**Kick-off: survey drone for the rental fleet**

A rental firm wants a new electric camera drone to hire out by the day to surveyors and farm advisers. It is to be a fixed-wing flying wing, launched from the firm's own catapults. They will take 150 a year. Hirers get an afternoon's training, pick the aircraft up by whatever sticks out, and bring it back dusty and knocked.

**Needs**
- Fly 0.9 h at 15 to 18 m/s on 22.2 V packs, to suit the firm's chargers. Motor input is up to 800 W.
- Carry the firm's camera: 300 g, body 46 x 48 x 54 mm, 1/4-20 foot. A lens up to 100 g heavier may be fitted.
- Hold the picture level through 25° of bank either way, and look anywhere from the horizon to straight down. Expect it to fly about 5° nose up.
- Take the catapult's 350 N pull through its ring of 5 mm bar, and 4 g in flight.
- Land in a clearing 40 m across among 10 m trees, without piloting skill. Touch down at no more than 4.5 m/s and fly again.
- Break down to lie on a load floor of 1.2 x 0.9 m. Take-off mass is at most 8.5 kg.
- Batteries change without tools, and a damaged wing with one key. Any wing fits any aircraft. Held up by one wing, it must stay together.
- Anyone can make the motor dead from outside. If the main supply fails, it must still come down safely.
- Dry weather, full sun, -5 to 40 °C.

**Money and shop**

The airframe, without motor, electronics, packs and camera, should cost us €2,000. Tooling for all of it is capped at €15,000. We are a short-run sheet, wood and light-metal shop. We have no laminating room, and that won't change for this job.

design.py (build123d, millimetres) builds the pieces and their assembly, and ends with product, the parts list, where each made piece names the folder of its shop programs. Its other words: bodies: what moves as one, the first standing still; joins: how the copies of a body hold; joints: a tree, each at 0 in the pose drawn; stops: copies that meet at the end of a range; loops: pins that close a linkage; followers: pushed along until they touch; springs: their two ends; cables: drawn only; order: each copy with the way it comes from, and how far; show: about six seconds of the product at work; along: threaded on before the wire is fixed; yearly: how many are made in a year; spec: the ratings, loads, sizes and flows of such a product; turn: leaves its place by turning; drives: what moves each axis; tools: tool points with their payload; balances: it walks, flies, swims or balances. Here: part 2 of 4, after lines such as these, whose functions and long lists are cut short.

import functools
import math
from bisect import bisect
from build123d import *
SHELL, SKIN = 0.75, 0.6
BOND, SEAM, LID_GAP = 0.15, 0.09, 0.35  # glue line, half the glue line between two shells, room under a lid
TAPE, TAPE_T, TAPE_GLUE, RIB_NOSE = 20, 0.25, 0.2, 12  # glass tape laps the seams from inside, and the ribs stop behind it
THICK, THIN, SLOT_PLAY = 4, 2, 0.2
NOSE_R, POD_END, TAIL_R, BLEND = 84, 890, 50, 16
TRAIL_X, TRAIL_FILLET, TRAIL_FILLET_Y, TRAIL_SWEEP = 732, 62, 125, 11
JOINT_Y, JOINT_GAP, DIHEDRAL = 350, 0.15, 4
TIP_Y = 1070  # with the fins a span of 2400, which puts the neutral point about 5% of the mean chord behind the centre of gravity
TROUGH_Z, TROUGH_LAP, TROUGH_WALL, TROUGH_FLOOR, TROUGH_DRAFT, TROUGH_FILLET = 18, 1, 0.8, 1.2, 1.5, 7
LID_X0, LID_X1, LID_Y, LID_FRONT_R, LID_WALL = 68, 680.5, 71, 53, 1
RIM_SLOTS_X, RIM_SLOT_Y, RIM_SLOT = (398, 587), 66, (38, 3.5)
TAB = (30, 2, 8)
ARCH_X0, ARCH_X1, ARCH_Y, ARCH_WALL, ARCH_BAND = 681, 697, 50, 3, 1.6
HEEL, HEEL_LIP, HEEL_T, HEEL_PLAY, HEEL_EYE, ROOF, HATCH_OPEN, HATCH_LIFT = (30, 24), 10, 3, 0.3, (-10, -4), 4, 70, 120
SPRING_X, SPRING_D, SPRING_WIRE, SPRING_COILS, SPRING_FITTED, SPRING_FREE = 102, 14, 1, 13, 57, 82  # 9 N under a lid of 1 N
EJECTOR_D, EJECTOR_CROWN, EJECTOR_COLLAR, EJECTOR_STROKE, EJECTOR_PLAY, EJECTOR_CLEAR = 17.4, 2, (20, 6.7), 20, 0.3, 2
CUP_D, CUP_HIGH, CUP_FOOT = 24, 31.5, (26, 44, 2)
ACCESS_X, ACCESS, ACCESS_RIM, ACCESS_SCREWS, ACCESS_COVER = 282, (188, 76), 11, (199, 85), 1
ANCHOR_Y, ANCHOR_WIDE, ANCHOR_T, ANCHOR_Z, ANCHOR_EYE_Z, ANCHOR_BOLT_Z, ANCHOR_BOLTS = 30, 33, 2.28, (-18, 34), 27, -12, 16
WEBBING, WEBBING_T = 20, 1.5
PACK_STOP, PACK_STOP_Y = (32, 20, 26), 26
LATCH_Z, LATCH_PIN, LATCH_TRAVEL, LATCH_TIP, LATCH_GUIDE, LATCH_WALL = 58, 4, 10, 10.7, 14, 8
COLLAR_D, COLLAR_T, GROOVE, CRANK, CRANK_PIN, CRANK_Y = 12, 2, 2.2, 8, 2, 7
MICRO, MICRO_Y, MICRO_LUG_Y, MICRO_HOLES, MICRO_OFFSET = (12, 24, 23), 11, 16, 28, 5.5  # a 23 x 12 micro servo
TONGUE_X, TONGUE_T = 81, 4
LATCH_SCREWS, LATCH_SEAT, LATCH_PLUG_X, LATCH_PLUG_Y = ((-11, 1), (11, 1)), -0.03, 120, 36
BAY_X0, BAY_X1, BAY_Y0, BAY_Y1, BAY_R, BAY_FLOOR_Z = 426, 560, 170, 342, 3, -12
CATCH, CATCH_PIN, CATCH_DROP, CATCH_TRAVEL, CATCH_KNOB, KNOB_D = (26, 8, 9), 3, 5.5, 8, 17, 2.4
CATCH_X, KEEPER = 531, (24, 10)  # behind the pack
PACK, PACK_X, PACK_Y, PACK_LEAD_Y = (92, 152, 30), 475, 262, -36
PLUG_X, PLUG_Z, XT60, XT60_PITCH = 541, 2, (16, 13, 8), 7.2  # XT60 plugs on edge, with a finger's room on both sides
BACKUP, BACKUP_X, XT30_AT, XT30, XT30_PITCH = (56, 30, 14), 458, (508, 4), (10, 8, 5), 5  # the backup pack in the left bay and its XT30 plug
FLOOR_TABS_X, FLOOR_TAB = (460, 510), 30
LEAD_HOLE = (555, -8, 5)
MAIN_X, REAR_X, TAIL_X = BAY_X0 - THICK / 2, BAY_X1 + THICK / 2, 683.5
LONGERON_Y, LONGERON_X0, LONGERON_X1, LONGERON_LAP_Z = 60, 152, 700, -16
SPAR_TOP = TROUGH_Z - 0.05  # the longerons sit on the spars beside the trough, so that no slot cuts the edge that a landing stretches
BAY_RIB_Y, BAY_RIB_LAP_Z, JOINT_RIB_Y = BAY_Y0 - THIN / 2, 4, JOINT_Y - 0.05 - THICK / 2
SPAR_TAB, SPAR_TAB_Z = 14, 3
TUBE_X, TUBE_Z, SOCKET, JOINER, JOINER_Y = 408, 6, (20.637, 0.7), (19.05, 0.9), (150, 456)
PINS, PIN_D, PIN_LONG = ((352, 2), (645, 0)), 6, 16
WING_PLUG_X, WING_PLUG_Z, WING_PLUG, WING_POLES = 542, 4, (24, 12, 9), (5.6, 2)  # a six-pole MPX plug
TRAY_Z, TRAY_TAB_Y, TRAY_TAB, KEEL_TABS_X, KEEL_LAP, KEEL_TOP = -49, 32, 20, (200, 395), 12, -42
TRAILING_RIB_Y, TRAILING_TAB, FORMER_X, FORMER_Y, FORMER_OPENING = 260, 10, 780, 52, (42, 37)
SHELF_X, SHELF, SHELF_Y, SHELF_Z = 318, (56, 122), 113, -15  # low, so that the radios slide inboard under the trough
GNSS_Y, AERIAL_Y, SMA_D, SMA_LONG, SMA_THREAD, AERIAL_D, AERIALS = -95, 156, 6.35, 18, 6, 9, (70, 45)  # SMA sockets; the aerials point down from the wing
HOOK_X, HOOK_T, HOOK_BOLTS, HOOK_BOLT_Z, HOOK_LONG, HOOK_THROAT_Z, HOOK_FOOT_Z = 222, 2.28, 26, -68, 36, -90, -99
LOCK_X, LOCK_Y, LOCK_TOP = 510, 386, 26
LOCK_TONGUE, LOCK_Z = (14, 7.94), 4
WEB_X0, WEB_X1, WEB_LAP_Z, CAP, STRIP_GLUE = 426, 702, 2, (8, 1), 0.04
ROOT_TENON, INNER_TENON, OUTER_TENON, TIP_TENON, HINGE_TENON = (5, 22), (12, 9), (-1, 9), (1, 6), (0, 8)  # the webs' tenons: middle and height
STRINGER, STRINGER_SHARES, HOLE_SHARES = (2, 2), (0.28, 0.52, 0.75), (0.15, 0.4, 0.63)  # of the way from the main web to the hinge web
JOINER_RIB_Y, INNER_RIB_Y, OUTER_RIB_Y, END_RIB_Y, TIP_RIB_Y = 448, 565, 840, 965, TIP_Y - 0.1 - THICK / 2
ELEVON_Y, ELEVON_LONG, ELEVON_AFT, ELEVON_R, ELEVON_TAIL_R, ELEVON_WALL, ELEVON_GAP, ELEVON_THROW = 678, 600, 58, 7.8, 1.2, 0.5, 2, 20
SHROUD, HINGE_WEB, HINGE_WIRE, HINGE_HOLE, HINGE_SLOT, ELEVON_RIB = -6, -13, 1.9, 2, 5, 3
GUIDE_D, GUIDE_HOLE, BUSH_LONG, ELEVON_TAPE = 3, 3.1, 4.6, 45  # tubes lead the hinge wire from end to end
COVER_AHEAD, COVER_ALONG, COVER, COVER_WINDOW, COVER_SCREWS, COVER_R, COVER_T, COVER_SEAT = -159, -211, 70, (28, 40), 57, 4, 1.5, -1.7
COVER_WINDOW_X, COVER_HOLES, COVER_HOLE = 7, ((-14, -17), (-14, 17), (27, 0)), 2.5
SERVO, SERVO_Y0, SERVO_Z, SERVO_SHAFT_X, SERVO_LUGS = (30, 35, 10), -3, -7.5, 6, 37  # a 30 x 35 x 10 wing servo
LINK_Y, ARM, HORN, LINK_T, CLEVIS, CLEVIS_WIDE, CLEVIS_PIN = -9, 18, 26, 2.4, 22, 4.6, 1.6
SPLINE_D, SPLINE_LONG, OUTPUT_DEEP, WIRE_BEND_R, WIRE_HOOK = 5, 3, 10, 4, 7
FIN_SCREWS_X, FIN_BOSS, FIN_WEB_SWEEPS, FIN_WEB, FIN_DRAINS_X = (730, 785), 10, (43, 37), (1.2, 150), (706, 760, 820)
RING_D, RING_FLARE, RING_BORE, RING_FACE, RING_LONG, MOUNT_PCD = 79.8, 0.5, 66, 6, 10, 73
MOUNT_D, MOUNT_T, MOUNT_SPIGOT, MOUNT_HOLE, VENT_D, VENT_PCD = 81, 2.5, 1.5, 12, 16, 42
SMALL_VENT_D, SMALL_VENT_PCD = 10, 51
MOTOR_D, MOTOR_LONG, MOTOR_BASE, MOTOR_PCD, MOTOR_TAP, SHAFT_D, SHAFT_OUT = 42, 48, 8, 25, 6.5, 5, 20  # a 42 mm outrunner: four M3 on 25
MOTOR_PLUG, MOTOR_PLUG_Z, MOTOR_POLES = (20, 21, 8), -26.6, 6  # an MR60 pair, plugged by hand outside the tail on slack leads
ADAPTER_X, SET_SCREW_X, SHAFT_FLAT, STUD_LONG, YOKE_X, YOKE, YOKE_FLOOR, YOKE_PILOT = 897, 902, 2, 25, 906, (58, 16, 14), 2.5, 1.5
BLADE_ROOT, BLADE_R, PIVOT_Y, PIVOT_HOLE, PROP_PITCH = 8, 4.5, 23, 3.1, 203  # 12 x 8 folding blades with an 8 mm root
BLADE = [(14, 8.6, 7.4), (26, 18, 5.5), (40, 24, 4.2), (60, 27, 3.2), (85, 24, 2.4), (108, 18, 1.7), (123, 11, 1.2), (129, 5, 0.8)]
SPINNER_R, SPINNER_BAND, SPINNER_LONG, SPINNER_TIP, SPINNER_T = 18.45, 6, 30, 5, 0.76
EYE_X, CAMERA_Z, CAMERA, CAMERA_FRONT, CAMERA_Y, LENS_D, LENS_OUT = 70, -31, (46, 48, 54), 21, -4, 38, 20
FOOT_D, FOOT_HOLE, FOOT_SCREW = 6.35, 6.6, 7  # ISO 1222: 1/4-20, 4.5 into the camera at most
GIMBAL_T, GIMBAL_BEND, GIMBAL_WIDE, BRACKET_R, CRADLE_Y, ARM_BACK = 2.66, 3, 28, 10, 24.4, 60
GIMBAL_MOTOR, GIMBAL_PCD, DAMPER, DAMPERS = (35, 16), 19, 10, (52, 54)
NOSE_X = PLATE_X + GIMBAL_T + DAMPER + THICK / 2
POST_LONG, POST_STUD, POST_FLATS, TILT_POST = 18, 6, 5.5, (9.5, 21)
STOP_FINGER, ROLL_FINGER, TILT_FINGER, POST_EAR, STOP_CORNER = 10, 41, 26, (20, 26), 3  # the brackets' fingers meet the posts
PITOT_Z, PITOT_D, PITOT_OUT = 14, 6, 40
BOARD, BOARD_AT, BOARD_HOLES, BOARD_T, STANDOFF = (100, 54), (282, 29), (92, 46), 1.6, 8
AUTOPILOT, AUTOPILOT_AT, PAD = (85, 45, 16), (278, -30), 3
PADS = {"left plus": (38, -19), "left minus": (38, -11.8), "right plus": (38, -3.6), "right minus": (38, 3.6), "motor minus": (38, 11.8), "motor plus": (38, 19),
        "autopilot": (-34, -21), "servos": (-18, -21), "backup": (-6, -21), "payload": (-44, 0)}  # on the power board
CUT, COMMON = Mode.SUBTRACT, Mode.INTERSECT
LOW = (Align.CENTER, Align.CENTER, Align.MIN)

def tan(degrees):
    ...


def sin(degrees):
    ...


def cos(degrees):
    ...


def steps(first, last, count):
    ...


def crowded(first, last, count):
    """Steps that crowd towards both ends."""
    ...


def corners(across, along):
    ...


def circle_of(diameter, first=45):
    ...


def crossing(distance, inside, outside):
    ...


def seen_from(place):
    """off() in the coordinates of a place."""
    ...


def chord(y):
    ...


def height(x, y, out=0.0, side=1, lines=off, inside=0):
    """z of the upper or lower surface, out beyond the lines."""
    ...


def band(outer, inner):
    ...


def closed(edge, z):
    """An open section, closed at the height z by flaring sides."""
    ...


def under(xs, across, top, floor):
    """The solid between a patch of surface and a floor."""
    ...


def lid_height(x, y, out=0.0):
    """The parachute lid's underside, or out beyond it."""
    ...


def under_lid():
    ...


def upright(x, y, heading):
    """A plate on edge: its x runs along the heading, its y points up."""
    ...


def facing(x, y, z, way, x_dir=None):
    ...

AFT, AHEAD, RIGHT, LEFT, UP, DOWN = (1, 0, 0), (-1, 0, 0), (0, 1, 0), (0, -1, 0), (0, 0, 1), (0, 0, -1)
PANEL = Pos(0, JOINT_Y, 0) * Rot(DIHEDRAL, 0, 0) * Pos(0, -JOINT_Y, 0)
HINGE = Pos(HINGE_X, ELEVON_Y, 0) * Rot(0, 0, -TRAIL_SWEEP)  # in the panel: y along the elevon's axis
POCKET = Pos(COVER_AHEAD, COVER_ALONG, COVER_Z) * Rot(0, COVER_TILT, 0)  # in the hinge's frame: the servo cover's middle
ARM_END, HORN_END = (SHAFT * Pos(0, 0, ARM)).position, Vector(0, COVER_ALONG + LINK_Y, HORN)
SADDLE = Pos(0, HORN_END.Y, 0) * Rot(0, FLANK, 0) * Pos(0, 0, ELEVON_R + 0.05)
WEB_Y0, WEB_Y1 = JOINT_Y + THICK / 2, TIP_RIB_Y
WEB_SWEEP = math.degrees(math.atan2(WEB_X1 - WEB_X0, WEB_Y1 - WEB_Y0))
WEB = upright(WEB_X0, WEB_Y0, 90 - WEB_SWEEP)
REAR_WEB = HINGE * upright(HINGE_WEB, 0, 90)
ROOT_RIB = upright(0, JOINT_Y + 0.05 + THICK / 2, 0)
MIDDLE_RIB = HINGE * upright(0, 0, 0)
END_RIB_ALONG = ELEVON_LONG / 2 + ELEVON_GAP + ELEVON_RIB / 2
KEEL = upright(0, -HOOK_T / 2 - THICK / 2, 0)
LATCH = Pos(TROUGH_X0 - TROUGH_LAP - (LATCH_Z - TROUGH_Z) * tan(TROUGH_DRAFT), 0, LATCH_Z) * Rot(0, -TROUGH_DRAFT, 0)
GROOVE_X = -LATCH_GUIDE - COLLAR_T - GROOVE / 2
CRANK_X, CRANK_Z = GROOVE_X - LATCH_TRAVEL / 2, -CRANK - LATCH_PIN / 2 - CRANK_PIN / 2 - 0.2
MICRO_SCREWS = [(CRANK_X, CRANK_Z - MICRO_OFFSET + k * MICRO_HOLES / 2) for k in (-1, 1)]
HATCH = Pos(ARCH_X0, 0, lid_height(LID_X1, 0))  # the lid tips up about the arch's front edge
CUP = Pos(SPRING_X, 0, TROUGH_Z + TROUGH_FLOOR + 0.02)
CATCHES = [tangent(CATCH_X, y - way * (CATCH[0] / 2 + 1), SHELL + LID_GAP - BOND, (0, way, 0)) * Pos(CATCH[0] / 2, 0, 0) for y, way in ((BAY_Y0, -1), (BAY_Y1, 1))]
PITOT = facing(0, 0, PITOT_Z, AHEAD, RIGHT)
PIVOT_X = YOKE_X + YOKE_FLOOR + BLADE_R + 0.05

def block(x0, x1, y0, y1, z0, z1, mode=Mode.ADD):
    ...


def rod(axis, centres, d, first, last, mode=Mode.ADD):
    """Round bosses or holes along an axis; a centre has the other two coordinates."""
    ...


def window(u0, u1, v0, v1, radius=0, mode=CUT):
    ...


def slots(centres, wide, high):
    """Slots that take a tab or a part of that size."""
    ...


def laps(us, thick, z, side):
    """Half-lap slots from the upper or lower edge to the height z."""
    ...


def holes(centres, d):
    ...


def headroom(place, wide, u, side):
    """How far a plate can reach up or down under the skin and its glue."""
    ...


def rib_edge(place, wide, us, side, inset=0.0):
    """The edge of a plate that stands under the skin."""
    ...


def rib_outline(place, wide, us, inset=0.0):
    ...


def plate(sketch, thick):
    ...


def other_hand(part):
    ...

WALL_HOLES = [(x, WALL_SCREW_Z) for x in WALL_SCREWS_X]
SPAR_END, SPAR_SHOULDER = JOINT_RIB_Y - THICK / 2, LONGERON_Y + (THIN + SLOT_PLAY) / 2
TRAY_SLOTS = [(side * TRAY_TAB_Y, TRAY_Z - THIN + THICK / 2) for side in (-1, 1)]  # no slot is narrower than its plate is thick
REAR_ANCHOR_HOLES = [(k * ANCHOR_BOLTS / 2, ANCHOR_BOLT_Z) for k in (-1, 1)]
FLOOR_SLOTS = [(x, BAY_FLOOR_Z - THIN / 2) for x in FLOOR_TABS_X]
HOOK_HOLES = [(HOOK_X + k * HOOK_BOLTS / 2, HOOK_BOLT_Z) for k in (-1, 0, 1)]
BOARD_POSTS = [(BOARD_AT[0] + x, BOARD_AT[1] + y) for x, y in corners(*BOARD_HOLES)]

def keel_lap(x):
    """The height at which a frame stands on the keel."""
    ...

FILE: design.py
def make_longeron():
    with BuildSketch() as longeron:
        add(rib_outline(upright(0, LONGERON_Y, 0), THIN, steps(LONGERON_X0, LONGERON_X1, 28)))
        laps([NOSE_X], THICK, LONGERON_LAP_Z, -1)
        laps((MAIN_X, REAR_X), THICK, SPAR_TOP, -1)
        laps([TAIL_X], THIN, LONGERON_LAP_Z, -1)
        holes([(TUBE_X, TUBE_Z)], SOCKET[0] + SLOT_PLAY)
        slots([(SHELF_X, SHELF_Z)], SHELF[0], THIN)
        holes(WALL_HOLES, 4)
        for opening in ((178, 278, -48, 50), (290, 388, -48, -22), (290, 388, -8, 56), (438, 548, -42, 19), (574, 670, -32, 19)):
            window(*opening, 10)
    return plate(longeron.sketch, THIN)


def full_chord(y, nose=5, tail=22):
    front, back = chord(y)
    return crowded(front + nose, back - tail, 24)


def catch_hole(catch, y):
    """Where the catch's bolt meets a rib."""
    bolt = Plane(catch * Pos(0, 0, -CATCH_DROP))
    point = bolt.origin + bolt.x_dir * ((y - bolt.origin.Y) / bolt.x_dir.Y)
    return point.X, point.Z


def make_bay_rib():
    with BuildSketch() as rib:
        add(rib_outline(upright(0, BAY_RIB_Y, 0), THIN, full_chord(BAY_RIB_Y, RIB_NOSE)))
        laps((MAIN_X, REAR_X), THICK, BAY_RIB_LAP_Z, -1)
        holes([(TUBE_X, TUBE_Z)], SOCKET[0] + SLOT_PLAY)
        slots([(SHELF_X, SHELF_Z)], SHELF[0], THIN)
        slots(FLOOR_SLOTS, FLOOR_TAB, THIN)
        slots([(PLUG_X, PLUG_Z)], XT60[2], XT60[0])
        slots([XT30_AT], XT30[2], XT30[0])
        holes([LEAD_HOLE[:2]], LEAD_HOLE[2])
        holes([catch_hole(CATCHES[0], BAY_RIB_Y)], CATCH_PIN + 0.5)
        holes([(260, 4), (368, 6), (450, 8), (482, 5)], 20)
        window(578, 640, -7, 7, 6)
    return plate(rib.sketch, THIN)


def make_trailing_rib():
    with BuildSketch() as rib:
        add(rib_outline(upright(0, TRAILING_RIB_Y, 0), THIN, steps(REAR_X + THICK / 2 + 0.05, chord(TRAILING_RIB_Y)[1] - 22, 8)))
        window(REAR_X - THICK / 2, REAR_X + THICK, SPAR_TAB_Z - TRAILING_TAB / 2, SPAR_TAB_Z + TRAILING_TAB / 2, mode=Mode.ADD)
        window(578, 640, -7, 7, 6)
    return plate(rib.sketch, THIN)


KEEPER_AT = upright(0, SPAR_END - 0.05 - THICK / 2, 0)


def make_keeper():
    """Doubles the joint rib up to the edge of the bay, so that the outer bolt goes in as deep as the inner one."""
    x, z = catch_hole(CATCHES[1], SPAR_END)
    with BuildSketch() as keeper:
        add(rib_outline(KEEPER_AT, THICK, steps(x - KEEPER[0] / 2, x + KEEPER[0] / 2, 3)))
        window(0, POD_END, -60, z - KEEPER[1] / 2)
        holes([(x, z)], CATCH_PIN + 0.5)
    return plate(keeper.sketch, THICK)


def joint_outline(place, tube):
    """What the two ribs of a wing joint share."""
    with BuildSketch() as rib:
        add(rib_outline(place, THICK, full_chord(JOINT_Y)))
        holes([(TUBE_X, TUBE_Z)], tube + SLOT_PLAY)
        holes(PINS, PIN_D + SLOT_PLAY)
        slots([(WING_PLUG_X, WING_PLUG_Z)], WING_PLUG[0], WING_PLUG[2])
        slots([(LOCK_X, LOCK_Z)], *LOCK_TONGUE)
        holes([(377, 4), (448, 7), (476, 7)], 20)
        window(575, 630, -6, 6, 5)
    return rib.sketch


def make_joint_rib():
    with BuildSketch() as rib:
        add(joint_outline(upright(0, JOINT_RIB_Y, 0), SOCKET[0]))
        slots([(MAIN_X, SPAR_TAB_Z)], THICK, SPAR_TAB)
        slots([(REAR_X, SPAR_TAB_Z)], THICK, SPAR_TAB)
        slots([(x, z + (THICK - THIN) / 2) for x, z in FLOOR_SLOTS], FLOOR_TAB, THICK)
        holes([catch_hole(CATCHES[1], SPAR_END)], CATCH_PIN + 0.5)
    return plate(rib.sketch, THICK)


def make_bay_floor():
    with BuildSketch() as floor:
        window(BAY_X0 + 0.1, BAY_X1 - 0.1, BAY_Y0 + 0.05, SPAR_END - 0.05, mode=Mode.ADD)
        for x in FLOOR_TABS_X:
            window(x - FLOOR_TAB / 2, x + FLOOR_TAB / 2, BAY_Y0 - THIN, SPAR_END + THICK - SLOT_PLAY, mode=Mode.ADD)
        slots([(PACK_X - PACK[0] / 2 - 2, PACK_Y)], 4, WEBBING + 1)
        slots([(PACK_X + PACK[0] / 2 + 1.2, PACK_Y)], 2.4, WEBBING + 1)
    return plate(floor.sketch, THIN)


def make_tray():
    front, back, half = NOSE_X + THICK / 2, MAIN_X - THICK / 2, LONGERON_Y - THIN / 2 - 0.1
    with BuildSketch() as tray:
        window(front + 0.05, back - 0.05, -half, half, mode=Mode.ADD)
        for y, _ in TRAY_SLOTS:
            window(front - THICK, back + THICK, y - TRAY_TAB / 2, y + TRAY_TAB / 2, mode=Mode.ADD)
        slots([(x, KEEL.position.Y) for x in KEEL_TABS_X], TRAY_TAB, THICK)
        holes(BOARD_POSTS, 3.2)
        window(345, 405, -46, -16, 8)
        window(BOARD_AT[0] - 36, BOARD_AT[0] + 36, BOARD_AT[1] - 18, BOARD_AT[1] + 18, 8)  # cooling air
    return plate(tray.sketch, THIN)


def make_keel():
    """Takes the launch and the landing; the nose bulkhead and both spars stand on it."""
    with BuildSketch() as keel:
        add(rib_outline(KEEL, THICK, steps(NOSE_X - THICK / 2, REAR_X + THICK / 2, 14)))
        window(0, MAIN_X, TRAY_Z - THIN - 0.05, 120)
        window(0, POD_END, KEEL_TOP, 120)
        for x in KEEL_TABS_X:
            window(x - TRAY_TAB / 2, x + TRAY_TAB / 2, TRAY_Z - THIN - 1, TRAY_Z - 0.1, mode=Mode.ADD)
        for x in (NOSE_X, MAIN_X, REAR_X):
            laps([x], THICK, keel_lap(x) + SLOT_PLAY - 0.05, 1)
        holes(HOOK_HOLES, 3.2)
        holes([(x, HOOK_BOLT_Z + 1) for x in (184, 266, 296, 326)], 16)
    return plate(keel.sketch, THICK)


def make_shelf():
    with BuildSketch() as shelf:
        RectangleRounded(*SHELF, 3)
        holes([(0, AERIAL_Y - SHELF_Y)], SMA_D + 0.15)
    return plate(shelf.sketch, THIN)


def tube(size, long):
    with BuildPart() as part:
        Cylinder(size[0] / 2, long, align=LOW)
        Cylinder(size[0] / 2 - size[1], long, align=LOW, mode=CUT)
    return part.part


SOCKET_LONG = 2 * (JOINT_Y - 0.5)


def make_spar_socket():
    return tube(SOCKET, SOCKET_LONG)


def make_joiner():
    return tube(JOINER, JOINER_Y[1] - JOINER_Y[0])


def make_launch_hook():
    half, throat_z = HOOK_LONG / 2, HOOK_THROAT_Z
    with BuildSketch() as hook:
        Polygon((-half, HOOK_BOLT_Z + 7), (-half, throat_z + 4), (-half + 10, HOOK_FOOT_Z), (half - 2, HOOK_FOOT_Z), (half - 2, throat_z + 3), (half, throat_z + 3), (half, HOOK_BOLT_Z + 7), align=None)
        with Locations((half, throat_z)):
            SlotOverall(2 * half + 4, 6, mode=CUT)  # for the catapult's ring
        fillet(hook.vertices().group_by(Axis.Y)[0] + hook.vertices().group_by(Axis.Y)[-1], 3)
        holes([(x - HOOK_X, z) for x, z in HOOK_HOLES], 3.2)
    return plate(hook.sketch, HOOK_T)


def make_anchor():
    with BuildSketch() as anchor:
        window(-ANCHOR_WIDE / 2, ANCHOR_WIDE / 2, *ANCHOR_Z, 4, Mode.ADD)
        window(-WEBBING / 2 - 0.5, WEBBING / 2 + 0.5, ANCHOR_EYE_Z - 2, ANCHOR_EYE_Z + 2, 0.4)
        holes(REAR_ANCHOR_HOLES, 3.2)
        holes([(0, 6)], 18)
    return plate(anchor.sketch, ANCHOR_T)


def make_lock_tongue():
    with BuildSketch() as tongue:
        window(-LOCK_TONGUE[0] / 2, LOCK_TONGUE[0] / 2, SPAR_END - 4, LOCK_Y + 8, 3, Mode.ADD)
        window(-LOCK_TONGUE[0] / 2 - 6, LOCK_TONGUE[0] / 2 + 6, SPAR_END - 5, SPAR_END - 0.05, mode=Mode.ADD)
        holes([(0, LOCK_Y)], 5)
    return plate(tongue.sketch, LOCK_TONGUE[1])


def make_lock_block():
    face, half, low = JOINT_Y + THICK + 0.1, LOCK_TONGUE[0] / 2 + 0.3, LOCK_Z - LOCK_TONGUE[1] / 2 - 0.3
    with BuildPart() as lock:
        block(-half - 2.4, half + 2.4, face, LOCK_Y + 9, low - 2, LOCK_Z + LOCK_TONGUE[1] / 2 + 3)
        block(-half - 5, half + 5, face, face + 2.4, -12, 22)
        block(-1, 1, face, LOCK_Y, LOCK_Z, 22)
        rod("z", [(0, LOCK_Y)], 10.4, LOCK_Z, LOCK_TOP)
        block(-half, half, face, LOCK_Y + 9, low, LOCK_Z + LOCK_TONGUE[1] / 2 + 0.05, CUT)
        rod("z", [(0, LOCK_Y)], 5.5, -12, LOCK_TOP, CUT)
    return lock.part


# ---------------------------------------------------------------- panel frame
def meeting(place, other):
    """How far along one plate the other crosses it, and how wide its slot must be for each thickness."""
    a, b = Plane(place), Plane(other)
    square = abs(a.x_dir.dot(b.z_dir))
    return (b.origin - a.origin).dot(b.z_dir) / a.x_dir.dot(b.z_dir), lambda own, thick: (thick + own * math.sqrt(max(1 - square**2, 0))) / square


ROOT = PANEL.inverse() * ROOT_RIB
JOINER_RIB, INNER_RIB, OUTER_RIB, END_RIB, TIP_RIB = (upright(0, y, 0) for y in (JOINER_RIB_Y, INNER_RIB_Y, OUTER_RIB_Y, END_RIB_Y, TIP_RIB_Y))
WEB_US = steps(-6, (WEB_Y1 - WEB_Y0) / cos(WEB_SWEEP) + 6, 14)


def between_webs(place, share):
    front, back = (meeting(place, web)[0] for web in (WEB, REAR_WEB))
    return front + (back - front) * share


def stringer_line(share):
    first, last = (between_webs(upright(0, y, 0), share) for y in (WEB_Y0, WEB_Y1))
    return upright(first, WEB_Y0, math.degrees(math.atan2(WEB_Y1 - WEB_Y0, last - first)))


# Carbon strips under the skins: line, section, side, and the rib at which each starts; the servo stands in the way of two
UPPER_CAP, LOWER_CAP = ((WEB, CAP, side, ROOT) for side in (1, -1))
UPPER_STRINGERS = [(stringer_line(share), STRINGER, 1, rib) for share, rib in zip(STRINGER_SHARES, (INNER_RIB, INNER_RIB, ROOT))]
LOWER_STRINGERS = [(stringer_line(share), STRINGER, -1, ROOT) for share in STRINGER_SHARES]


def strip_ends(line, size, side, first):
    """They lie in the middle of a rib."""
    return meeting(line * Pos(0, side * headroom(line, size[0], meeting(line, first)[0], side), 0), first)[0], meeting(line, TIP_RIB)[0]


def make_strip(line, size, side, first):
    us = steps(*strip_ends(line, size, side, first), 14)
    return plate(Face(band(rib_edge(line, size[0], us, side, STRIP_GLUE), rib_edge(line, size[0], us, side, STRIP_GLUE + size[1]))), size[0])


def strip_notches(place, thick):
    for line, size, side, first in (UPPER_CAP, LOWER_CAP, *UPPER_STRINGERS, *LOWER_STRINGERS):
        (along, slot), (start, end) = meeting(line, place), strip_ends(line, size, side, first)
        if along > start - THICK:
            under_side = lambda u: side * (headroom(line, size[0], u, side) - size[1] - STRIP_GLUE)
            edges = [(min(max(meeting(line * Pos(0, under_side(along), w), place * Pos(0, 0, face))[0], start), end), w) for w, face in corners(size[0], thick)]
            floor = side * (min(side * (place.inverse() * line * Pos(u, under_side(u), w)).position.Y for u, w in edges) + SLOT_PLAY / 4)
            laps([meeting(place * Pos(0, floor, 0), line)[0]], slot(thick, size[0]), floor, side)


def mortise(place, web, web_thick, tenon):
    """A slot in a thick rib for a web's tenon; the root rib leans to the webs, and needs more room."""
    u, slot = meeting(place * Pos(0, tenon[0], 0), web)
    lean = abs(Plane(place).z_dir.Z)
    slots([(u, tenon[0])], slot(THICK, web_thick) + lean * tenon[1] * tan(WEB_SWEEP), tenon[1] + lean * (THICK + 2))


def shoulder(web, thick, rib, tenon, end):
    """Ends a web on a thick rib's face, with a tenon through the rib; end is -1 inboard and 1 outboard."""
    slot, low, high = meeting(web, rib)[1], tenon[0] - tenon[1] / 2, tenon[0] + tenon[1] / 2
    face, tip = -slot(thick, THICK) / 2 - 0.05, slot(-thick, THICK) / 2 - 0.1
    outline = [(face, -60), (face, low), (tip, low), (tip, high), (face, high), (face, 60), (900, 60), (900, -60)]
    Polygon(*[(meeting(web * Pos(0, v, 0), rib)[0] + end * past, v) for past, v in outline], align=None, mode=CUT)


def make_root_rib():
    with BuildSketch() as rib:
        add(joint_outline(ROOT, JOINER[0]))
        strip_notches(ROOT, THICK)
        mortise(ROOT, WEB, THICK, ROOT_TENON)
        mortise(ROOT, REAR_WEB, THIN, HINGE_TENON)
    return plate(rib.sketch, THICK)


def panel_rib(place, thick, end=None):
    """A rib from the leading edge to the hinge web; a thin one is lapped with the main web."""
    lines, (web, web_slot), (rear, rear_slot) = seen_from(place), meeting(place, WEB), meeting(place, REAR_WEB)
    nose = crossing(lambda u: lines(u, 0, 0), web, web - 200) + RIB_NOSE
    with BuildSketch() as rib:
        add(rib_outline(place, thick, crowded(nose, end or rear - rear_slot(thick, THIN) / 2 - 0.05, 20)))
        strip_notches(place, thick)
        if thick == THIN:
            laps([web], web_slot(thick, THIN), WEB_LAP_Z, 1)
        for u in (between_webs(place, share) for share in HOLE_SHARES):
            top, bottom = (headroom(place, thick, u, side) for side in (1, -1))
            holes([(u, (top - bottom) / 2)], round(0.45 * (top + bottom)))
    return rib.sketch


def make_joiner_rib():
    """With the root rib it takes the joiner's couple into the spar, so it keeps its whole depth."""
    with BuildSketch() as rib:
        add(panel_rib(JOINER_RIB, THICK))
        mortise(JOINER_RIB, WEB, THICK, INNER_TENON)
        mortise(JOINER_RIB, WEB, THIN, OUTER_TENON)
        holes([(TUBE_X, TUBE_Z / cos(DIHEDRAL) - (JOINER_RIB_Y - JOINT_Y) * tan(DIHEDRAL))], JOINER[0] + 0.45)
    return plate(rib.sketch, THICK)


def make_inner_rib():
    return plate(panel_rib(INNER_RIB, THIN), THIN)


def make_middle_rib():
    with BuildSketch() as rib:
        add(panel_rib(MIDDLE_RIB, THIN, SHROUD - 1))
        with Locations((SHROUD / 2, 0)):
            SlotCenterToCenter(-SHROUD, 9)
        laps([HINGE_WEB], THIN, WEB_LAP_Z, 1)
        holes([(0, 0)], GUIDE_HOLE)
    return plate(rib.sketch, THIN)


def make_outer_rib():
    return plate(panel_rib(OUTER_RIB, THIN), THIN)


def make_end_rib():
    return plate(panel_rib(END_RIB, THIN), THIN)


def make_tip_rib():
    with BuildSketch() as rib:
        add(rib_outline(TIP_RIB, THICK, full_chord(TIP_RIB_Y, 6, 14)))
        strip_notches(TIP_RIB, THICK)
        mortise(TIP_RIB, WEB, THIN, TIP_TENON)
        holes([(x, 0) for x in FIN_SCREWS_X], 4)
        with Locations((meeting(TIP_RIB, HINGE * upright(0, 0, 90))[0] - 5, 0)):
            SlotOverall(18, THICK + SLOT_PLAY, mode=CUT)  # for the hinge wire's hook
    return plate(rib.sketch, THICK)


def hinge_rib(along):
    with BuildSketch() as rib:
        add(rib_outline(HINGE * upright(0, along, 0), ELEVON_RIB, steps(HINGE_WEB + THIN / 2 + 0.05, ELEVON_AFT - 10, 8)))
        holes([(0, 0)], GUIDE_HOLE)
    return plate(rib.sketch, ELEVON_RIB)


def make_inner_hinge_rib():
    return hinge_rib(-END_RIB_ALONG)


def make_outer_hinge_rib():
    return hinge_rib(END_RIB_ALONG)


def make_root_web():
    """The spar's web beside the joiner, where the shear is greatest."""
    with BuildSketch() as web:
        add(rib_outline(WEB, CAP[0], WEB_US, STRIP_GLUE + CAP[1] + 0.05))
        shoulder(WEB, THICK, ROOT, ROOT_TENON, -1)
        shoulder(WEB, THICK, JOINER_RIB, INNER_TENON, 1)
    return plate(web.sketch, THICK)


def make_main_web():
    with BuildSketch() as web:
        add(rib_outline(WEB, CAP[0], WEB_US, STRIP_GLUE + CAP[1] + 0.05))
        shoulder(WEB, THIN, JOINER_RIB, OUTER_TENON, -1)
        shoulder(WEB, THIN, TIP_RIB, TIP_TENON, 1)
        for rib in (INNER_RIB, MIDDLE_RIB, OUTER_RIB, END_RIB):
            u, slot = meeting(WEB, rib)
            laps([u], slot(THIN, THIN), WEB_LAP_Z, -1)
    return plate(web.sketch, THIN)


def make_hinge_web():
    tip, slot = meeting(REAR_WEB, TIP_RIB)
    with BuildSketch() as web:
        add(rib_outline(REAR_WEB, THIN, steps(meeting(REAR_WEB, ROOT)[0] - THICK, tip - slot(THIN, THICK) / 2 - 0.05, 10)))
        shoulder(REAR_WEB, THIN, ROOT, HINGE_TENON, -1)
        laps([0], THIN, WEB_LAP_Z, -1)
    return plate(web.sketch, THIN)


# ---------------------------------------------------------------- elevon drive
SERVO_SCREWS = [(k * SERVO_LUGS / 2, SERVO_Y0 + SERVO[1] / 2) for k in (-1, 1)]
FRAME_Z = SERVO_Z - SERVO[2] / 2


@functools.cache
def make_right_servo_frame():
    on_pocket, half = seen_from(HINGE * POCKET), COVER / 2
    with BuildPart() as frame:
        for z, size in ((FRAME_Z, COVER), (-8, COVER), (-2.6, COVER + 10), (1, COVER + 10)):
            with BuildSketch(Plane.XY.offset(z)):
                RectangleRounded(size, size, COVER_R + (size - COVER) / 2)
        loft(ruled=True)
        add(under(steps(-48, 48, 4), lambda x: (-48, 48), lambda x, y: height(x, y, -BOND, lines=on_pocket, inside=-15), -20), mode=COMMON)
        with BuildSketch(Plane.XY.offset(COVER_SEAT)):
            RectangleRounded(COVER + 1, COVER + 1, COVER_R + 0.5)
        extrude(amount=5, mode=CUT)
        with BuildSketch(Plane.XY.offset(FRAME_Z)):
            Rectangle(COVER - 3, COVER - 3)
            with Locations(*corners(COVER - 5, COVER - 5)):
                RectangleRounded(16, 16, 4, mode=CUT)
        extrude(amount=20, mode=CUT)
        for x, _ in SERVO_SCREWS:
            block(x - 3.2, x + 3.2, -half + 1, half - 1, FRAME_Z, SERVO_Z - 1)
        rod("z", SERVO_SCREWS, 3, FRAME_Z, 0, CUT)
        rod("z", corners(COVER_SCREWS, COVER_SCREWS), 3.5, FRAME_Z, 0, CUT)
    return frame.part


def make_left_servo_frame():
    return other_hand(make_right_servo_frame())


def make_servo_cover():
    with BuildSketch() as cover:
        RectangleRounded(COVER, COVER, COVER_R)
        with Locations((COVER_WINDOW_X, 0)):
            RectangleRounded(*COVER_WINDOW, 1, mode=CUT)
        holes(COVER_HOLES, COVER_HOLE)
        holes(corners(COVER_SCREWS, COVER_SCREWS), 2.9)
    return plate(cover.sketch, COVER_T)


HORN_EYE, HORN_HOLE = (SADDLE.inverse() * Pos(HORN_END)).position, CLEVIS_PIN + 0.1


def make_horn():
    with BuildPart() as horn:
        with BuildSketch():
            window(1, 27, -8, 8, 3, Mode.ADD)
        extrude(amount=1.6)
        with BuildSketch(Plane.XZ):
            Polygon((1, 1), (21, 1), (HORN_EYE.X + 3, HORN_EYE.Z + 1), (HORN_EYE.X - 3, HORN_EYE.Z - 1), align=None)
            with Locations((HORN_EYE.X, HORN_EYE.Z)):
                Circle(3.4)
        extrude(amount=LINK_T / 2, both=True)
        rod("y", [(HORN_EYE.X, HORN_EYE.Z)], HORN_HOLE, -5, 5, CUT)
    return horn.part


# ---------------------------------------------------------------- hatch and latch
def make_arch():
    """The hood that closes the lid's crown; a pocket in its front takes the lid's heel."""
    top = lambda drop, half: Face(closed(Edge.make_spline([(ARCH_X0, y, lid_height(LID_X1, y) - drop) for y in steps(-half, half, 20)]), 30))
    half, back = HEEL[1] / 2 + HEEL_PLAY, ARCH_X0 + HEEL_LIP + 1.5
    with BuildPart() as hollow:
        extrude(Pos(ARCH_WALL, 0, 0) * top(ARCH_BAND, ARCH_Y - 14), ARCH_X1 - ARCH_X0, dir=AFT)
        block(ARCH_X0, back + ARCH_BAND, -half - ARCH_WALL, half + ARCH_WALL, 0, 100, CUT)
    with BuildPart() as arch:
        extrude(top(0, ARCH_Y), ARCH_X1 - ARCH_X0, dir=AFT)
        add(hollow.part, mode=CUT)
        add(under(steps(ARCH_X0 - 8, ARCH_X1 + 8, 4), lambda x: (-62, 62), lambda x, y: height(x, y, SHELL + 0.12), 0), mode=CUT)
        block(ARCH_X0, back, -half, half, 0, HATCH.position.Z - ROOF, CUT)
    return arch.part


def make_lid_heel():
    """Its lip lies under the arch, and swings out of its pocket as the lid tips up."""
    face, top = LID_X1 - ARCH_X0, -ROOF - HEEL_PLAY
    with BuildPart() as heel:
        with BuildSketch(Plane.XZ):
            Polygon((-HEEL[0], -HEEL_T), (-HEEL[0] / 2, top - HEEL_T), (HEEL_LIP, top - HEEL_T), (HEEL_LIP, top - 1), (HEEL_LIP - 1.5, top), (face, top), (face, 4), (-HEEL[0], 4), align=None)
            holes([HEEL_EYE], 3)  # for the tether
        extrude(amount=HEEL[1] / 2, both=True)
        add(HATCH.inverse() * under_lid(), mode=COMMON)
    return heel.part


def make_ejector_spring():
    return tube((SPRING_D, SPRING_WIRE), SPRING_FITTED)


EJECTOR_HIGH, EJECTOR_STEP = SPRING_FITTED + EJECTOR_CROWN, (EJECTOR_COLLAR[0] - EJECTOR_D) / 2


def make_ejector():
    """A plunger over the spring; its collar keeps it in the cup when the lid has gone."""
    bore, r, collar, shoulder = SPRING_D / 2 + 0.4, EJECTOR_D / 2, EJECTOR_COLLAR[0] / 2, EJECTOR_CLEAR + EJECTOR_COLLAR[1]
    return turned([(bore, EJECTOR_CLEAR), (collar, EJECTOR_CLEAR), (collar, shoulder), (r, shoulder + EJECTOR_STEP), (r, EJECTOR_HIGH - 0.5), (r - 0.5, EJECTOR_HIGH),
                   (0, EJECTOR_HIGH), (0, SPRING_FITTED), (bore, SPRING_FITTED)])


def make_spring_cup():
    bore, mouth = EJECTOR_COLLAR[0] / 2 + EJECTOR_PLAY, EJECTOR_D / 2 + EJECTOR_PLAY
    shoulder = EJECTOR_CLEAR + EJECTOR_COLLAR[1] + EJECTOR_STROKE - EJECTOR_PLAY
    with BuildPart() as cup:
        with BuildSketch():
            RectangleRounded(*CUP_FOOT[:2], 5)
        extrude(amount=CUP_FOOT[2])
        rod("z", [(0, 0)], CUP_D, 0, CUP_HIGH)
        chamfer(cup.edges().group_by(Axis.Z)[-1], 0.5)
        add(turned([(0, 0), (bore + 0.4, 0), (bore, 0.4), (bore, shoulder), (mouth, shoulder + EJECTOR_STEP), (mouth, CUP_HIGH), (0, CUP_HIGH)]), mode=CUT)
    return cup.part


TONGUE_EYE_Z = LATCH_Z + (TONGUE_X + TONGUE_T / 2 - LATCH.position.X) * tan(TROUGH_DRAFT)


def make_lid_tongue():
    with BuildPart() as tongue:
        with BuildSketch(Plane.YZ.offset(TONGUE_X)):
            window(-7, 7, TONGUE_EYE_Z - 7, 95, 5, Mode.ADD)
            holes([(0, TONGUE_EYE_Z)], LATCH_PIN + 0.4)
        extrude(amount=TONGUE_T)
        block(TONGUE_X, SPRING_X + EJECTOR_D / 2 + 2, -12, 12, CUP.position.Z + EJECTOR_HIGH, 95)  # the ejector bears here
        add(under_lid(), mode=COMMON)
    return tongue.part


TAB_BEVEL = 35


def make_lid_tab():
    with BuildPart() as tab:
        with BuildSketch(Plane.YZ):
            Polygon((-TAB[1] / 2, -TAB[2]), (TAB[1] / 2, -TAB[2]), (TAB[1] / 2, -TAB[1] / 2 * tan(TAB_BEVEL)), (-TAB[1] / 2, TAB[1] / 2 * tan(TAB_BEVEL)), align=None)
        extrude(amount=TAB[0] / 2, both=True)
    return tab.part


def tab_place(x):
    slope = (lid_height(x + TAB[0] / 2, RIM_SLOT_Y) - lid_height(x - TAB[0] / 2, RIM_SLOT_Y)) / TAB[0]
    return Pos(x, RIM_SLOT_Y, lid_height(x, RIM_SLOT_Y, -BOND) - 0.05) * Rot(0, -math.degrees(math.atan(slope)), 0)


def make_latch_housing():
    """Screwed on from inside the trough. With the dome and the camera off, a hand reaches it through the window, to turn the crank or take it out."""
    wall_y = MICRO_LUG_Y + 2.5
    with BuildPart() as housing:
        block(-3.1, LATCH_SEAT, -16, wall_y + LATCH_WALL, -36, 8)
        block(CRANK_X - MICRO[0] / 2, LATCH_SEAT, wall_y, wall_y + LATCH_WALL, -36, 3)
        rod("x", LATCH_SCREWS, 9, -7.5, LATCH_SEAT)
        rod("x", [(0, 0)], 10, -LATCH_GUIDE, LATCH_SEAT)
        rod("x", [(0, 0)], LATCH_PIN + 0.2, -LATCH_GUIDE, 0, CUT)
        chamfer(housing.edges().filter_by(GeomType.CIRCLE).group_by(Axis.X)[0], 0.4)
        rod("x", LATCH_SCREWS, 4, -7.5, 0, CUT)
        z = CRANK_Z - MICRO_OFFSET
        block(CRANK_X - MICRO[0], CRANK_X + MICRO[0] / 2 + 0.3, wall_y, wall_y + LATCH_WALL, z - MICRO[2] / 2 - 0.1, z + MICRO[2] / 2 + 0.1, CUT)
        rod("y", MICRO_SCREWS, 1.6, wall_y, wall_y + LATCH_WALL, CUT)
    return housing.part


LATCH_SHANK = LATCH_PIN - 0.08

LATCH_TAIL = -LATCH_GUIDE - 2 * COLLAR_T - GROOVE
LATCH_PROFILE = [(LATCH_SHANK / 2 - 0.8, LATCH_TIP), (LATCH_SHANK / 2, LATCH_TIP - 1.4), (LATCH_SHANK / 2, -LATCH_GUIDE), (COLLAR_D / 2, -LATCH_GUIDE), (COLLAR_D / 2, GROOVE_X + GROOVE / 2),
                 (LATCH_PIN / 2, GROOVE_X + GROOVE / 2), (LATCH_PIN / 2, GROOVE_X - GROOVE / 2), (COLLAR_D / 2, GROOVE_X - GROOVE / 2), (COLLAR_D / 2, LATCH_TAIL)]


def turned(profile):
    """A closed outline of (radius, z), revolved."""
    with BuildPart() as part:
        with BuildSketch(Plane.XZ):
            Polygon(*profile, align=None)
        revolve()
    return part.part


def make_latch_pin():
    return turned([(0, LATCH_TIP), *LATCH_PROFILE, (0, LATCH_TAIL)])


def make_access_frame():
    with BuildPart() as frame:
        with BuildSketch():
            RectangleRounded(ACCESS[0] + 2 * ACCESS_RIM, ACCESS[1] + 2 * ACCESS_RIM - 2, 5)
        extrude(amount=-1.6)
        rod("z", corners(*ACCESS_SCREWS), 9, -5.5, 0)
        with BuildSketch():
            RectangleRounded(*ACCESS, 8)
            with Locations(*corners(*ACCESS_SCREWS)):
                Circle(2)
        extrude(amount=-6, mode=CUT)
    return frame.part


def make_access_cover():
    with BuildSketch() as cover:
        RectangleRounded(ACCESS[0] + 2 * ACCESS_RIM, ACCESS[1] + 2 * ACCESS_RIM - 2, 5)
        holes(corners(*ACCESS_SCREWS), 3.4)
    return plate(cover.sketch, ACCESS_COVER)


def make_pack_stop():
    """Keeps the packed canopy forward on the catapult."""
    long, thick, high = PACK_STOP
    with BuildSketch() as stop:
        Polygon((0, 0), (long, 0), (long / 3, high), (0, high), align=None)
        fillet(stop.vertices().group_by(Axis.Y)[-1], 3)
    return plate(stop.sketch, thick)


def make_pitot_socket():
    on_nose = seen_from(PITOT)
    with BuildPart() as socket:
        rod("z", [(0, 0)], 11, -18, 2)
        rod("z", [(0, 0)], 18, -8, 2)
        add(under(steps(-12, 12, 4), lambda x: (-12, 12), lambda x, y: height(x, y, -BOND, lines=on_nose, inside=-30), -25), mode=COMMON)
        with Locations((0, 0, -18)):
            Cone(4, 9, 10, align=LOW)
        rod("z", [(0, 0)], PITOT_D + 0.2, -20, 5, CUT)
    return socket.part


# ---------------------------------------------------------------- propeller drive; z of these pieces points aft, but the spinner's points ahead
RING_BOSS = RING_D / 2 - 0.9
MOUNT_LIP = RING_BORE / 2 - 0.05


def make_tail_ring():
    with BuildPart() as ring:
        add(turned([(RING_BORE / 2 + 0.5, 0), (RING_D / 2, 0), (RING_D / 2 + RING_FLARE, -RING_LONG), (RING_BOSS, -RING_LONG), (RING_BOSS, -RING_FACE), (RING_BORE / 2, -RING_FACE), (RING_BORE / 2, -0.5)]))
        rod("z", circle_of(MOUNT_PCD), 3, -RING_FACE, 0, CUT)
    return ring.part


def make_motor_mount():
    with BuildPart() as mount:
        add(turned([(MOUNT_HOLE / 2, 0), (MOUNT_LIP - 2, 0), (MOUNT_LIP - 2, -MOUNT_SPIGOT), (MOUNT_LIP - 0.3, -MOUNT_SPIGOT), (MOUNT_LIP, 0.3 - MOUNT_SPIGOT), (MOUNT_LIP, 0),
                    (MOUNT_D / 2, 0), (MOUNT_D / 2, MOUNT_T), (MOUNT_HOLE / 2, MOUNT_T)]))
        rod("z", circle_of(MOUNT_PCD) + circle_of(MOTOR_PCD), 3.4, 0, MOUNT_T, CUT)
        rod("z", circle_of(VENT_PCD, 0), VENT_D, 0, MOUNT_T, CUT)
        rod("z", circle_of(SMALL_VENT_PCD), SMALL_VENT_D, 0, MOUNT_T, CUT)
    return mount.part


MOTOR_PLUG_AT = facing(POD_END - MOTOR_BASE - MOTOR_PLUG[1], 0, MOTOR_PLUG_Z, AFT, RIGHT)
YOKE_SLOT, YOKE_SLOT_END, YOKE_BORE = BLADE_ROOT + 0.1, 13, 8.1
YOKE_PILOT_R, STUD_NOSE = SPINNER_R - SPINNER_T - 0.1, YOKE[2] + SPINNER_LONG - SPINNER_T


def make_yoke():
    """x runs along the bar."""
    with BuildPart() as yoke:
        with BuildSketch():
            RectangleRounded(*YOKE[:2], 2)
        extrude(amount=YOKE[2])
        with BuildSketch(Plane.XY.offset(YOKE[2])):
            Circle(YOKE_PILOT_R)
            Rectangle(*YOKE[:2], mode=COMMON)
        extrude(amount=YOKE_PILOT)
        with BuildSketch(Plane.XY.offset(YOKE_FLOOR)):
            with Locations(*[(side * (YOKE_SLOT_END + 15), 0) for side in (-1, 1)]):
                SlotOverall(30, YOKE_SLOT)
        extrude(amount=20, mode=CUT)
        rod("z", [(0, 0)], YOKE_BORE, 0, 20, CUT)
        rod("y", [(side * PIVOT_Y, PIVOT_X - YOKE_X) for side in (-1, 1)], PIVOT_HOLE, -10, 10, CUT)
    return yoke.part


def spinner_line(inset):
    """From the flat tip (z = 0) to the rim."""
    r, run = SPINNER_R - inset, SPINNER_LONG - SPINNER_BAND
    return [(SPINNER_TIP - inset / 2, inset), ((SPINNER_TIP + SPINNER_R) / 2 + 2.4 - inset * 0.87, run / 2 + inset / 2), (r, run + inset / 10), (r, SPINNER_LONG)]


def make_spinner():
    outer, inner = spinner_line(0), spinner_line(SPINNER_T)
    with BuildPart() as spinner:
        with BuildSketch(Plane.XZ):
            with BuildLine():
                ThreePointArc(*outer[:3])
                Polyline(*outer[2:], *inner[:1:-1])
                ThreePointArc(*inner[:3])
                Polyline(inner[0], (1.6, SPINNER_T), (1.6, 0), outer[0])
            make_face()
        revolve()
    return spinner.part


# ---------------------------------------------------------------- camera mount
def angle_bracket(reach, rise):
    """A leg on z = 0 with a motor face at the origin; the other leg stands at x = reach, with its middle at z = rise."""
    half = GIMBAL_WIDE / 2
    with BuildPart() as bracket:
        with BuildSketch(Plane.XZ) as side:
            Polygon((-half, 0), (reach + GIMBAL_T, 0), (reach + GIMBAL_T, rise + half), (reach, rise + half), (reach, GIMBAL_T), (-half, GIMBAL_T), align=None)
            fillet([v for v in side.sketch_local.vertices() if abs(v.X - reach) + abs(v.Y - GIMBAL_T) < 0.01], GIMBAL_BEND)
            fillet([v for v in side.sketch_local.vertices() if abs(v.X - reach - GIMBAL_T) + abs(v.Y) < 0.01], GIMBAL_BEND + GIMBAL_T)
        extrude(amount=half, both=True)
        fillet(bracket.edges().filter_by(Axis.Z).group_by(Axis.X)[0] + bracket.edges().filter_by(Axis.X).group_by(Axis.Z)[-1], BRACKET_R)
        rod("z", circle_of(GIMBAL_PCD), 2.9, 0, GIMBAL_T, CUT)
    return bracket.part


CRADLE_SIZE = (CAMERA[0] / 2, CRADLE_Y - CAMERA_Y)
ROLL_ARM_SIZE = (ARM_BACK, CRADLE_Y + GIMBAL_MOTOR[1] + GIMBAL_T)
# Tabs on the brackets, from a motor's axis: their ends along the leg, then across it
TILT_TAB = (-TILT_FINGER, -GIMBAL_PCD / 2, -STOP_FINGER / 2, STOP_FINGER / 2)
ROLL_TAB = (GIMBAL_PCD / 2, ROLL_FINGER, -STOP_FINGER / 2, STOP_FINGER / 2)
POST_TAB = (TILT_POST[0] - POST_EAR[0] / 2, TILT_POST[0] + POST_EAR[0] / 2, GIMBAL_PCD / 2, POST_EAR[1])


def make_cradle():
    with BuildPart() as cradle:
        add(angle_bracket(*CRADLE_SIZE))
        with BuildSketch():
            window(*TILT_TAB, STOP_CORNER, Mode.ADD)  # it meets the tilt post one way, and the leg's edge does the other way
        extrude(amount=GIMBAL_T)
        rod("x", [(0, CRADLE_SIZE[1])], FOOT_HOLE, 0, 60, CUT)  # the camera's 1/4-20 foot
    return cradle.part


def make_roll_arm():
    with BuildPart() as arm:
        add(angle_bracket(*ROLL_ARM_SIZE))
        with BuildSketch(Plane((ARM_BACK + GIMBAL_T, 0, ROLL_ARM_SIZE[1]), x_dir=UP, z_dir=AHEAD)):
            window(*ROLL_TAB, STOP_CORNER, Mode.ADD)  # it swings between the two roll posts
        extrude(amount=GIMBAL_T)
        with BuildSketch():
            window(*POST_TAB, STOP_CORNER, Mode.ADD)
            holes([TILT_POST], 3.2)
        extrude(amount=GIMBAL_T)
        rod("x", [(y, ROLL_ARM_SIZE[1] + z) for y, z in circle_of(GIMBAL_PCD)], 2.9, ARM_BACK, ARM_BACK + GIMBAL_T, CUT)
    return arm.part


def make_gimbal_plate():
    with BuildSketch() as base:
        RectangleRounded(DAMPERS[0] + 12, DAMPERS[1] + 12, 6)
        holes([(DAMPERS[0] / 2 + 12, 0), (-DAMPERS[0] / 2 - 12, 0), (0, DAMPERS[1] / 2 + 11), (0, -DAMPERS[1] / 2 - 11)], 38)
        holes(corners(*DAMPERS), 3.2)
        holes(circle_of(GIMBAL_PCD), 2.9)
    return plate(base.sketch, GIMBAL_T)


def make_autopilot_pad():
    with BuildSketch() as pad:
        RectangleRounded(*AUTOPILOT[:2], 4)
    return plate(pad.sketch, PAD)


def make_power_board():
    with BuildPart() as board:
        with BuildSketch():
            RectangleRounded(*BOARD, 3)
            holes(corners(*BOARD_HOLES), 3.2)
            holes(list(PADS.values())[:6], 2.8)
        extrude(amount=BOARD_T)
    return board.part


WIRE_START, WIRE_BEND = (JOINT_Y + THICK + 0.7 - ELEVON_Y) / cos(TRAIL_SWEEP), 90 + TRAIL_SWEEP
WIRE_LONG = (TIP_Y - HINGE_WIRE / 2 - JOINT_GAP - ELEVON_Y) / cos(TRAIL_SWEEP) - WIRE_BEND_R * tan(WIRE_BEND / 2) - WIRE_START
GUIDE_START = END_RIB_ALONG - ELEVON_RIB / 2
GUIDE_LONG = math.floor(WIRE_START + WIRE_LONG - GUIDE_START)


def make_hinge_wire():
    """Shut in between the root rib and the fin; with the fin off it is drawn out by its hook."""
    with BuildPart() as wire:
        with BuildLine():
            shank = Line((0, WIRE_START), (0, WIRE_START + WIRE_LONG))
            bend = JernArc(shank @ 1, shank % 1, WIRE_BEND_R, WIRE_BEND)
            Line(bend @ 1, bend @ 1 + WIRE_HOOK * (bend % 1))
        with BuildSketch(Plane.XZ.offset(-WIRE_START)):
            Circle(HINGE_WIRE / 2)
        sweep()
        chamfer(wire.edges().sort_by(Axis.Y)[0], 0.3)
    return wire.part


# ---------------------------------------------------------------- standard fasteners
# Screws into metal take threadlocker, and the wing locks a nylon patch; lock nuts are drawn without their rings
def screw(d, long, head_d, head_high, key, domed=False):
    with BuildPart() as part:
        with BuildSketch(Plane.XZ):
            with BuildLine():
                Polyline((0.2 * head_d, head_high), (0, head_high), (0, -long), (0.38 * d, -long), (d / 2, 0.12 * d - long), (d / 2, 0), (head_d / 2, 0), (head_d / 2, (0.2 if domed else 0.9) * head_high))
                if domed:
                    RadiusArc((head_d / 2, 0.2 * head_high), (0.2 * head_d, head_high), -0.6 * head_d)
                else:
                    Polyline((head_d / 2, 0.9 * head_high), (0.45 * head_d, head_high), (0.2 * head_d, head_high))
            make_face()
        revolve()
        with BuildSketch(Plane.XY.offset(head_high)):
            RegularPolygon(key / 2, 6, major_radius=False)
        extrude(amount=-0.55 * head_high, mode=CUT)
    return part.part


def make_cap_screw(long):  # ISO 4762, M3
    return screw(3, long, 5.5, 3, 2.5)


def make_button_screw(d, long):  # ISO 7380
    return screw(d, long, *{2.5: (4.7, 1.4, 1.5), 3: (5.7, 1.65, 2), 5: (9.5, 2.75, 3)}[d], domed=True)


def make_hexagon(d, flats, high):
    with BuildPart() as part:
        with BuildSketch():
            RegularPolygon(flats / 2, 6, major_radius=False)
            Circle(d / 2, mode=CUT)
        extrude(amount=high)
    return part.part


def make_stop_post():
    with BuildPart() as post:
        add(make_dowel(3, POST_STUD + 1, -POST_STUD))
        with BuildSketch():
            RegularPolygon(POST_FLATS / 2, 6, major_radius=False)
        extrude(amount=POST_LONG)
        rod("z", [(0, 0)], 3, POST_LONG - POST_STUD, POST_LONG, CUT)
    return post.part


def make_ring(bore, d, first, last):
    return turned([(bore / 2, first), (d / 2, first), (d / 2, last), (bore / 2, last)])


def make_dowel(d, long, first=0):  # ISO 2338, and threaded rod
    lead_in, last = 0.1 * d, first + long
    return turned([(0, first), (d / 2 - lead_in, first), (d / 2, first + lead_in), (d / 2, last - lead_in), (d / 2 - lead_in, last), (0, last)])


def make_tee_nut(long):
    return turned([(1.5, 1), (4.5, 1), (4.5, 0), (2, 0), (2, -long), (1.5, -long)])


CLIP_Z, CLIP_T, CLIP_GROOVE = -CLEVIS_WIDE - 0.05, 0.3, 1.2  # DIN 6799


def make_clevis_pin():
    r, groove, past = CLEVIS_PIN / 2, CLIP_GROOVE / 2, CLIP_Z - CLIP_T - 0.05
    return turned([(0, 0.6), (1.3, 0.6), (1.3, 0), (r, 0), (r, CLIP_Z), (groove, CLIP_Z), (groove, past), (r, past), (r, past - 0.9), (groove, past - 1.1), (0, past - 1.1)])


def make_clevis_clip():
    with BuildPart() as clip:
        with BuildSketch(Plane.XY.offset(CLIP_Z)):
            Circle(1.5)
            holes([(0, 0)], CLIP_GROOVE)
            window(-2, 0, -0.5, 0.5)
        extrude(amount=-CLIP_T)
    return clip.part


def make_clevis():
    with BuildPart() as clevis:
        with BuildSketch():
            with Locations((6, 0)):
                SlotCenterToCenter(12, CLEVIS_WIDE)
        extrude(amount=CLEVIS_WIDE / 2, both=True)
        rod("x", [(0, 0)], CLEVIS_WIDE - 0.2, 12, CLEVIS)
        block(-5, 11, -5, 5, -LINK_T / 2 - 0.1, LINK_T / 2 + 0.1, CUT)
        rod("x", [(0, 0)], 2.5, 11, CLEVIS, CUT)
        rod("z", [(0, 0)], CLEVIS_PIN + 0.02, -5, 5, CUT)
    return clevis.part


# ---------------------------------------------------------------- bought drives
def make_motor_stator():
    with BuildPart() as stator:
        Cylinder(MOTOR_D / 2, MOTOR_BASE, align=(Align.CENTER, Align.CENTER, Align.MAX))
        rod("z", [(0, 0)], MOUNT_HOLE - 0.2, 0, 2)
        rod("z", [(0, 0)], 20, 7 - MOTOR_LONG, -MOTOR_BASE)
        with Locations((0, 0, -MOTOR_LONG / 2 - 2)), PolarLocations(12.5, 12):
            Box(9, 4.2, MOTOR_LONG - 20)  # wound teeth
        block(-8, 8, MOTOR_PLUG_Z - MOTOR_PLUG[2] / 2, 2 - MOTOR_D / 2, -MOTOR_BASE, -2)  # the phases leave here
        rod("z", [(0, 0)], SHAFT_D + 0.06, -MOTOR_LONG, 2, CUT)
        rod("z", circle_of(MOTOR_PCD), 3, -MOTOR_TAP, 0, CUT)
        rod("z", circle_of(28, 0), 7, -MOTOR_BASE, 0, CUT)
    return stator.part


def make_motor_rotor():
    r, lip = MOTOR_D / 2, -MOTOR_BASE - 0.3
    with BuildPart() as rotor:
        add(turned([(0, -MOTOR_LONG), (r - 4, -MOTOR_LONG), (r, 3 - MOTOR_LONG), (r, lip), (r - 3.4, lip), (r - 3.4, 5 - MOTOR_LONG), (6, 5 - MOTOR_LONG), (6, 6.9 - MOTOR_LONG),
                    (SHAFT_D / 2, 6.9 - MOTOR_LONG), (SHAFT_D / 2, SHAFT_OUT - 0.4), (SHAFT_D / 2 - 0.4, SHAFT_OUT), (0, SHAFT_OUT)]))
        with Locations((0, 0, -MOTOR_LONG)), PolarLocations(11.5, 6):
            Cylinder(4, 5, align=LOW, mode=CUT)
        block(-3, 3, SHAFT_FLAT, 3, 6, SHAFT_OUT, CUT)
    return rotor.part


def make_adapter():
    """z = 0 is the face that the yoke bears on."""
    with BuildPart() as adapter:
        add(turned([(0, STUD_NOSE), (3, STUD_NOSE), (3, STUD_LONG + 1), (4, STUD_LONG), (4, 0), (8, 0), (8, ADAPTER_X - YOKE_X + 1), (7, ADAPTER_X - YOKE_X), (0, ADAPTER_X - YOKE_X)]))
        rod("z", [(0, 0)], SHAFT_D + 0.02, -20, POD_END + SHAFT_OUT - YOKE_X, CUT)
        rod("z", [(0, 0)], 3, STUD_NOSE - 10, STUD_NOSE, CUT)
        rod("y", [(0, SET_SCREW_X - YOKE_X)], 4, 0, 10, CUT)
    return adapter.part


def make_blade():
    """x runs along the blade from its pivot, z points aft."""
    with BuildPart() as blade:
        for along, wide, thick in BLADE:
            with BuildSketch(Plane.YZ.offset(along)):
                Ellipse(wide / 2, thick / 2, rotation=-math.degrees(math.atan(PROP_PITCH / (2 * math.pi * (PIVOT_Y + along)))))
        loft()
        with BuildSketch(Plane.XZ):
            Circle(BLADE_R)
            window(0, BLADE[0][0] + 1, -BLADE_R, BLADE_R, mode=Mode.ADD)
            holes([(0, 0)], PIVOT_HOLE)
        extrude(amount=BLADE_ROOT / 2, both=True)
    return blade.part


def spline_section():  # a 25-tooth servo spline
    with BuildSketch() as section:
        Polygon(*[((SPLINE_D / 2 - 0.25 * (k % 2)) * cos(7.2 * k), (SPLINE_D / 2 - 0.25 * (k % 2)) * sin(7.2 * k)) for k in range(50)], align=None)
    return section.sketch


def make_servo_output(deep):
    """z = 0 is the middle of the arm's thickness; z points out of the case."""
    with BuildPart() as output:
        rod("z", [(0, 0)], SPLINE_D, -deep, -SPLINE_LONG)
        extrude(spline_section(), -SPLINE_LONG)
        rod("z", [(0, 0)], 2.5, -5, 0, CUT)
    return output.part


def make_servo_arm(long, pin):
    with BuildPart() as arm:
        with BuildSketch():
            Circle(4)
            Polygon((0, -3.6), (long, -2.4), (long, 2.4), (0, 3.6), align=None)
            with Locations((long, 0)):
                Circle(2.4)
            holes([(long, 0)], pin)
            holes([(0, 0)], 2.7)
        extrude(amount=LINK_T / 2, both=True)
        rod("z", [(0, 0)], 7.6, -SPLINE_LONG, -LINK_T / 2)
        extrude(spline_section(), -SPLINE_LONG, mode=CUT)
    return arm.part


def make_wing_servo():
    with BuildPart() as case:
        block(-SERVO[0] / 2, SERVO[0] / 2, SERVO_Y0, SERVO_Y0 + SERVO[1], -SERVO[2] / 2, SERVO[2] / 2)
        fillet(case.edges().filter_by(Axis.Y), 1.5)
        with BuildSketch():
            with Locations((0, SERVO_SCREWS[0][1])):
                SlotCenterToCenter(SERVO_LUGS, 6)
        extrude(amount=1, both=True)
        rod("z", SERVO_SCREWS, 2.2, -2, 2, CUT)
        rod("y", [(SERVO_SHAFT_X, 0)], SPLINE_D + 0.06, SERVO_Y0, LINK_Y + OUTPUT_DEEP + 0.05, CUT)
    return case.part
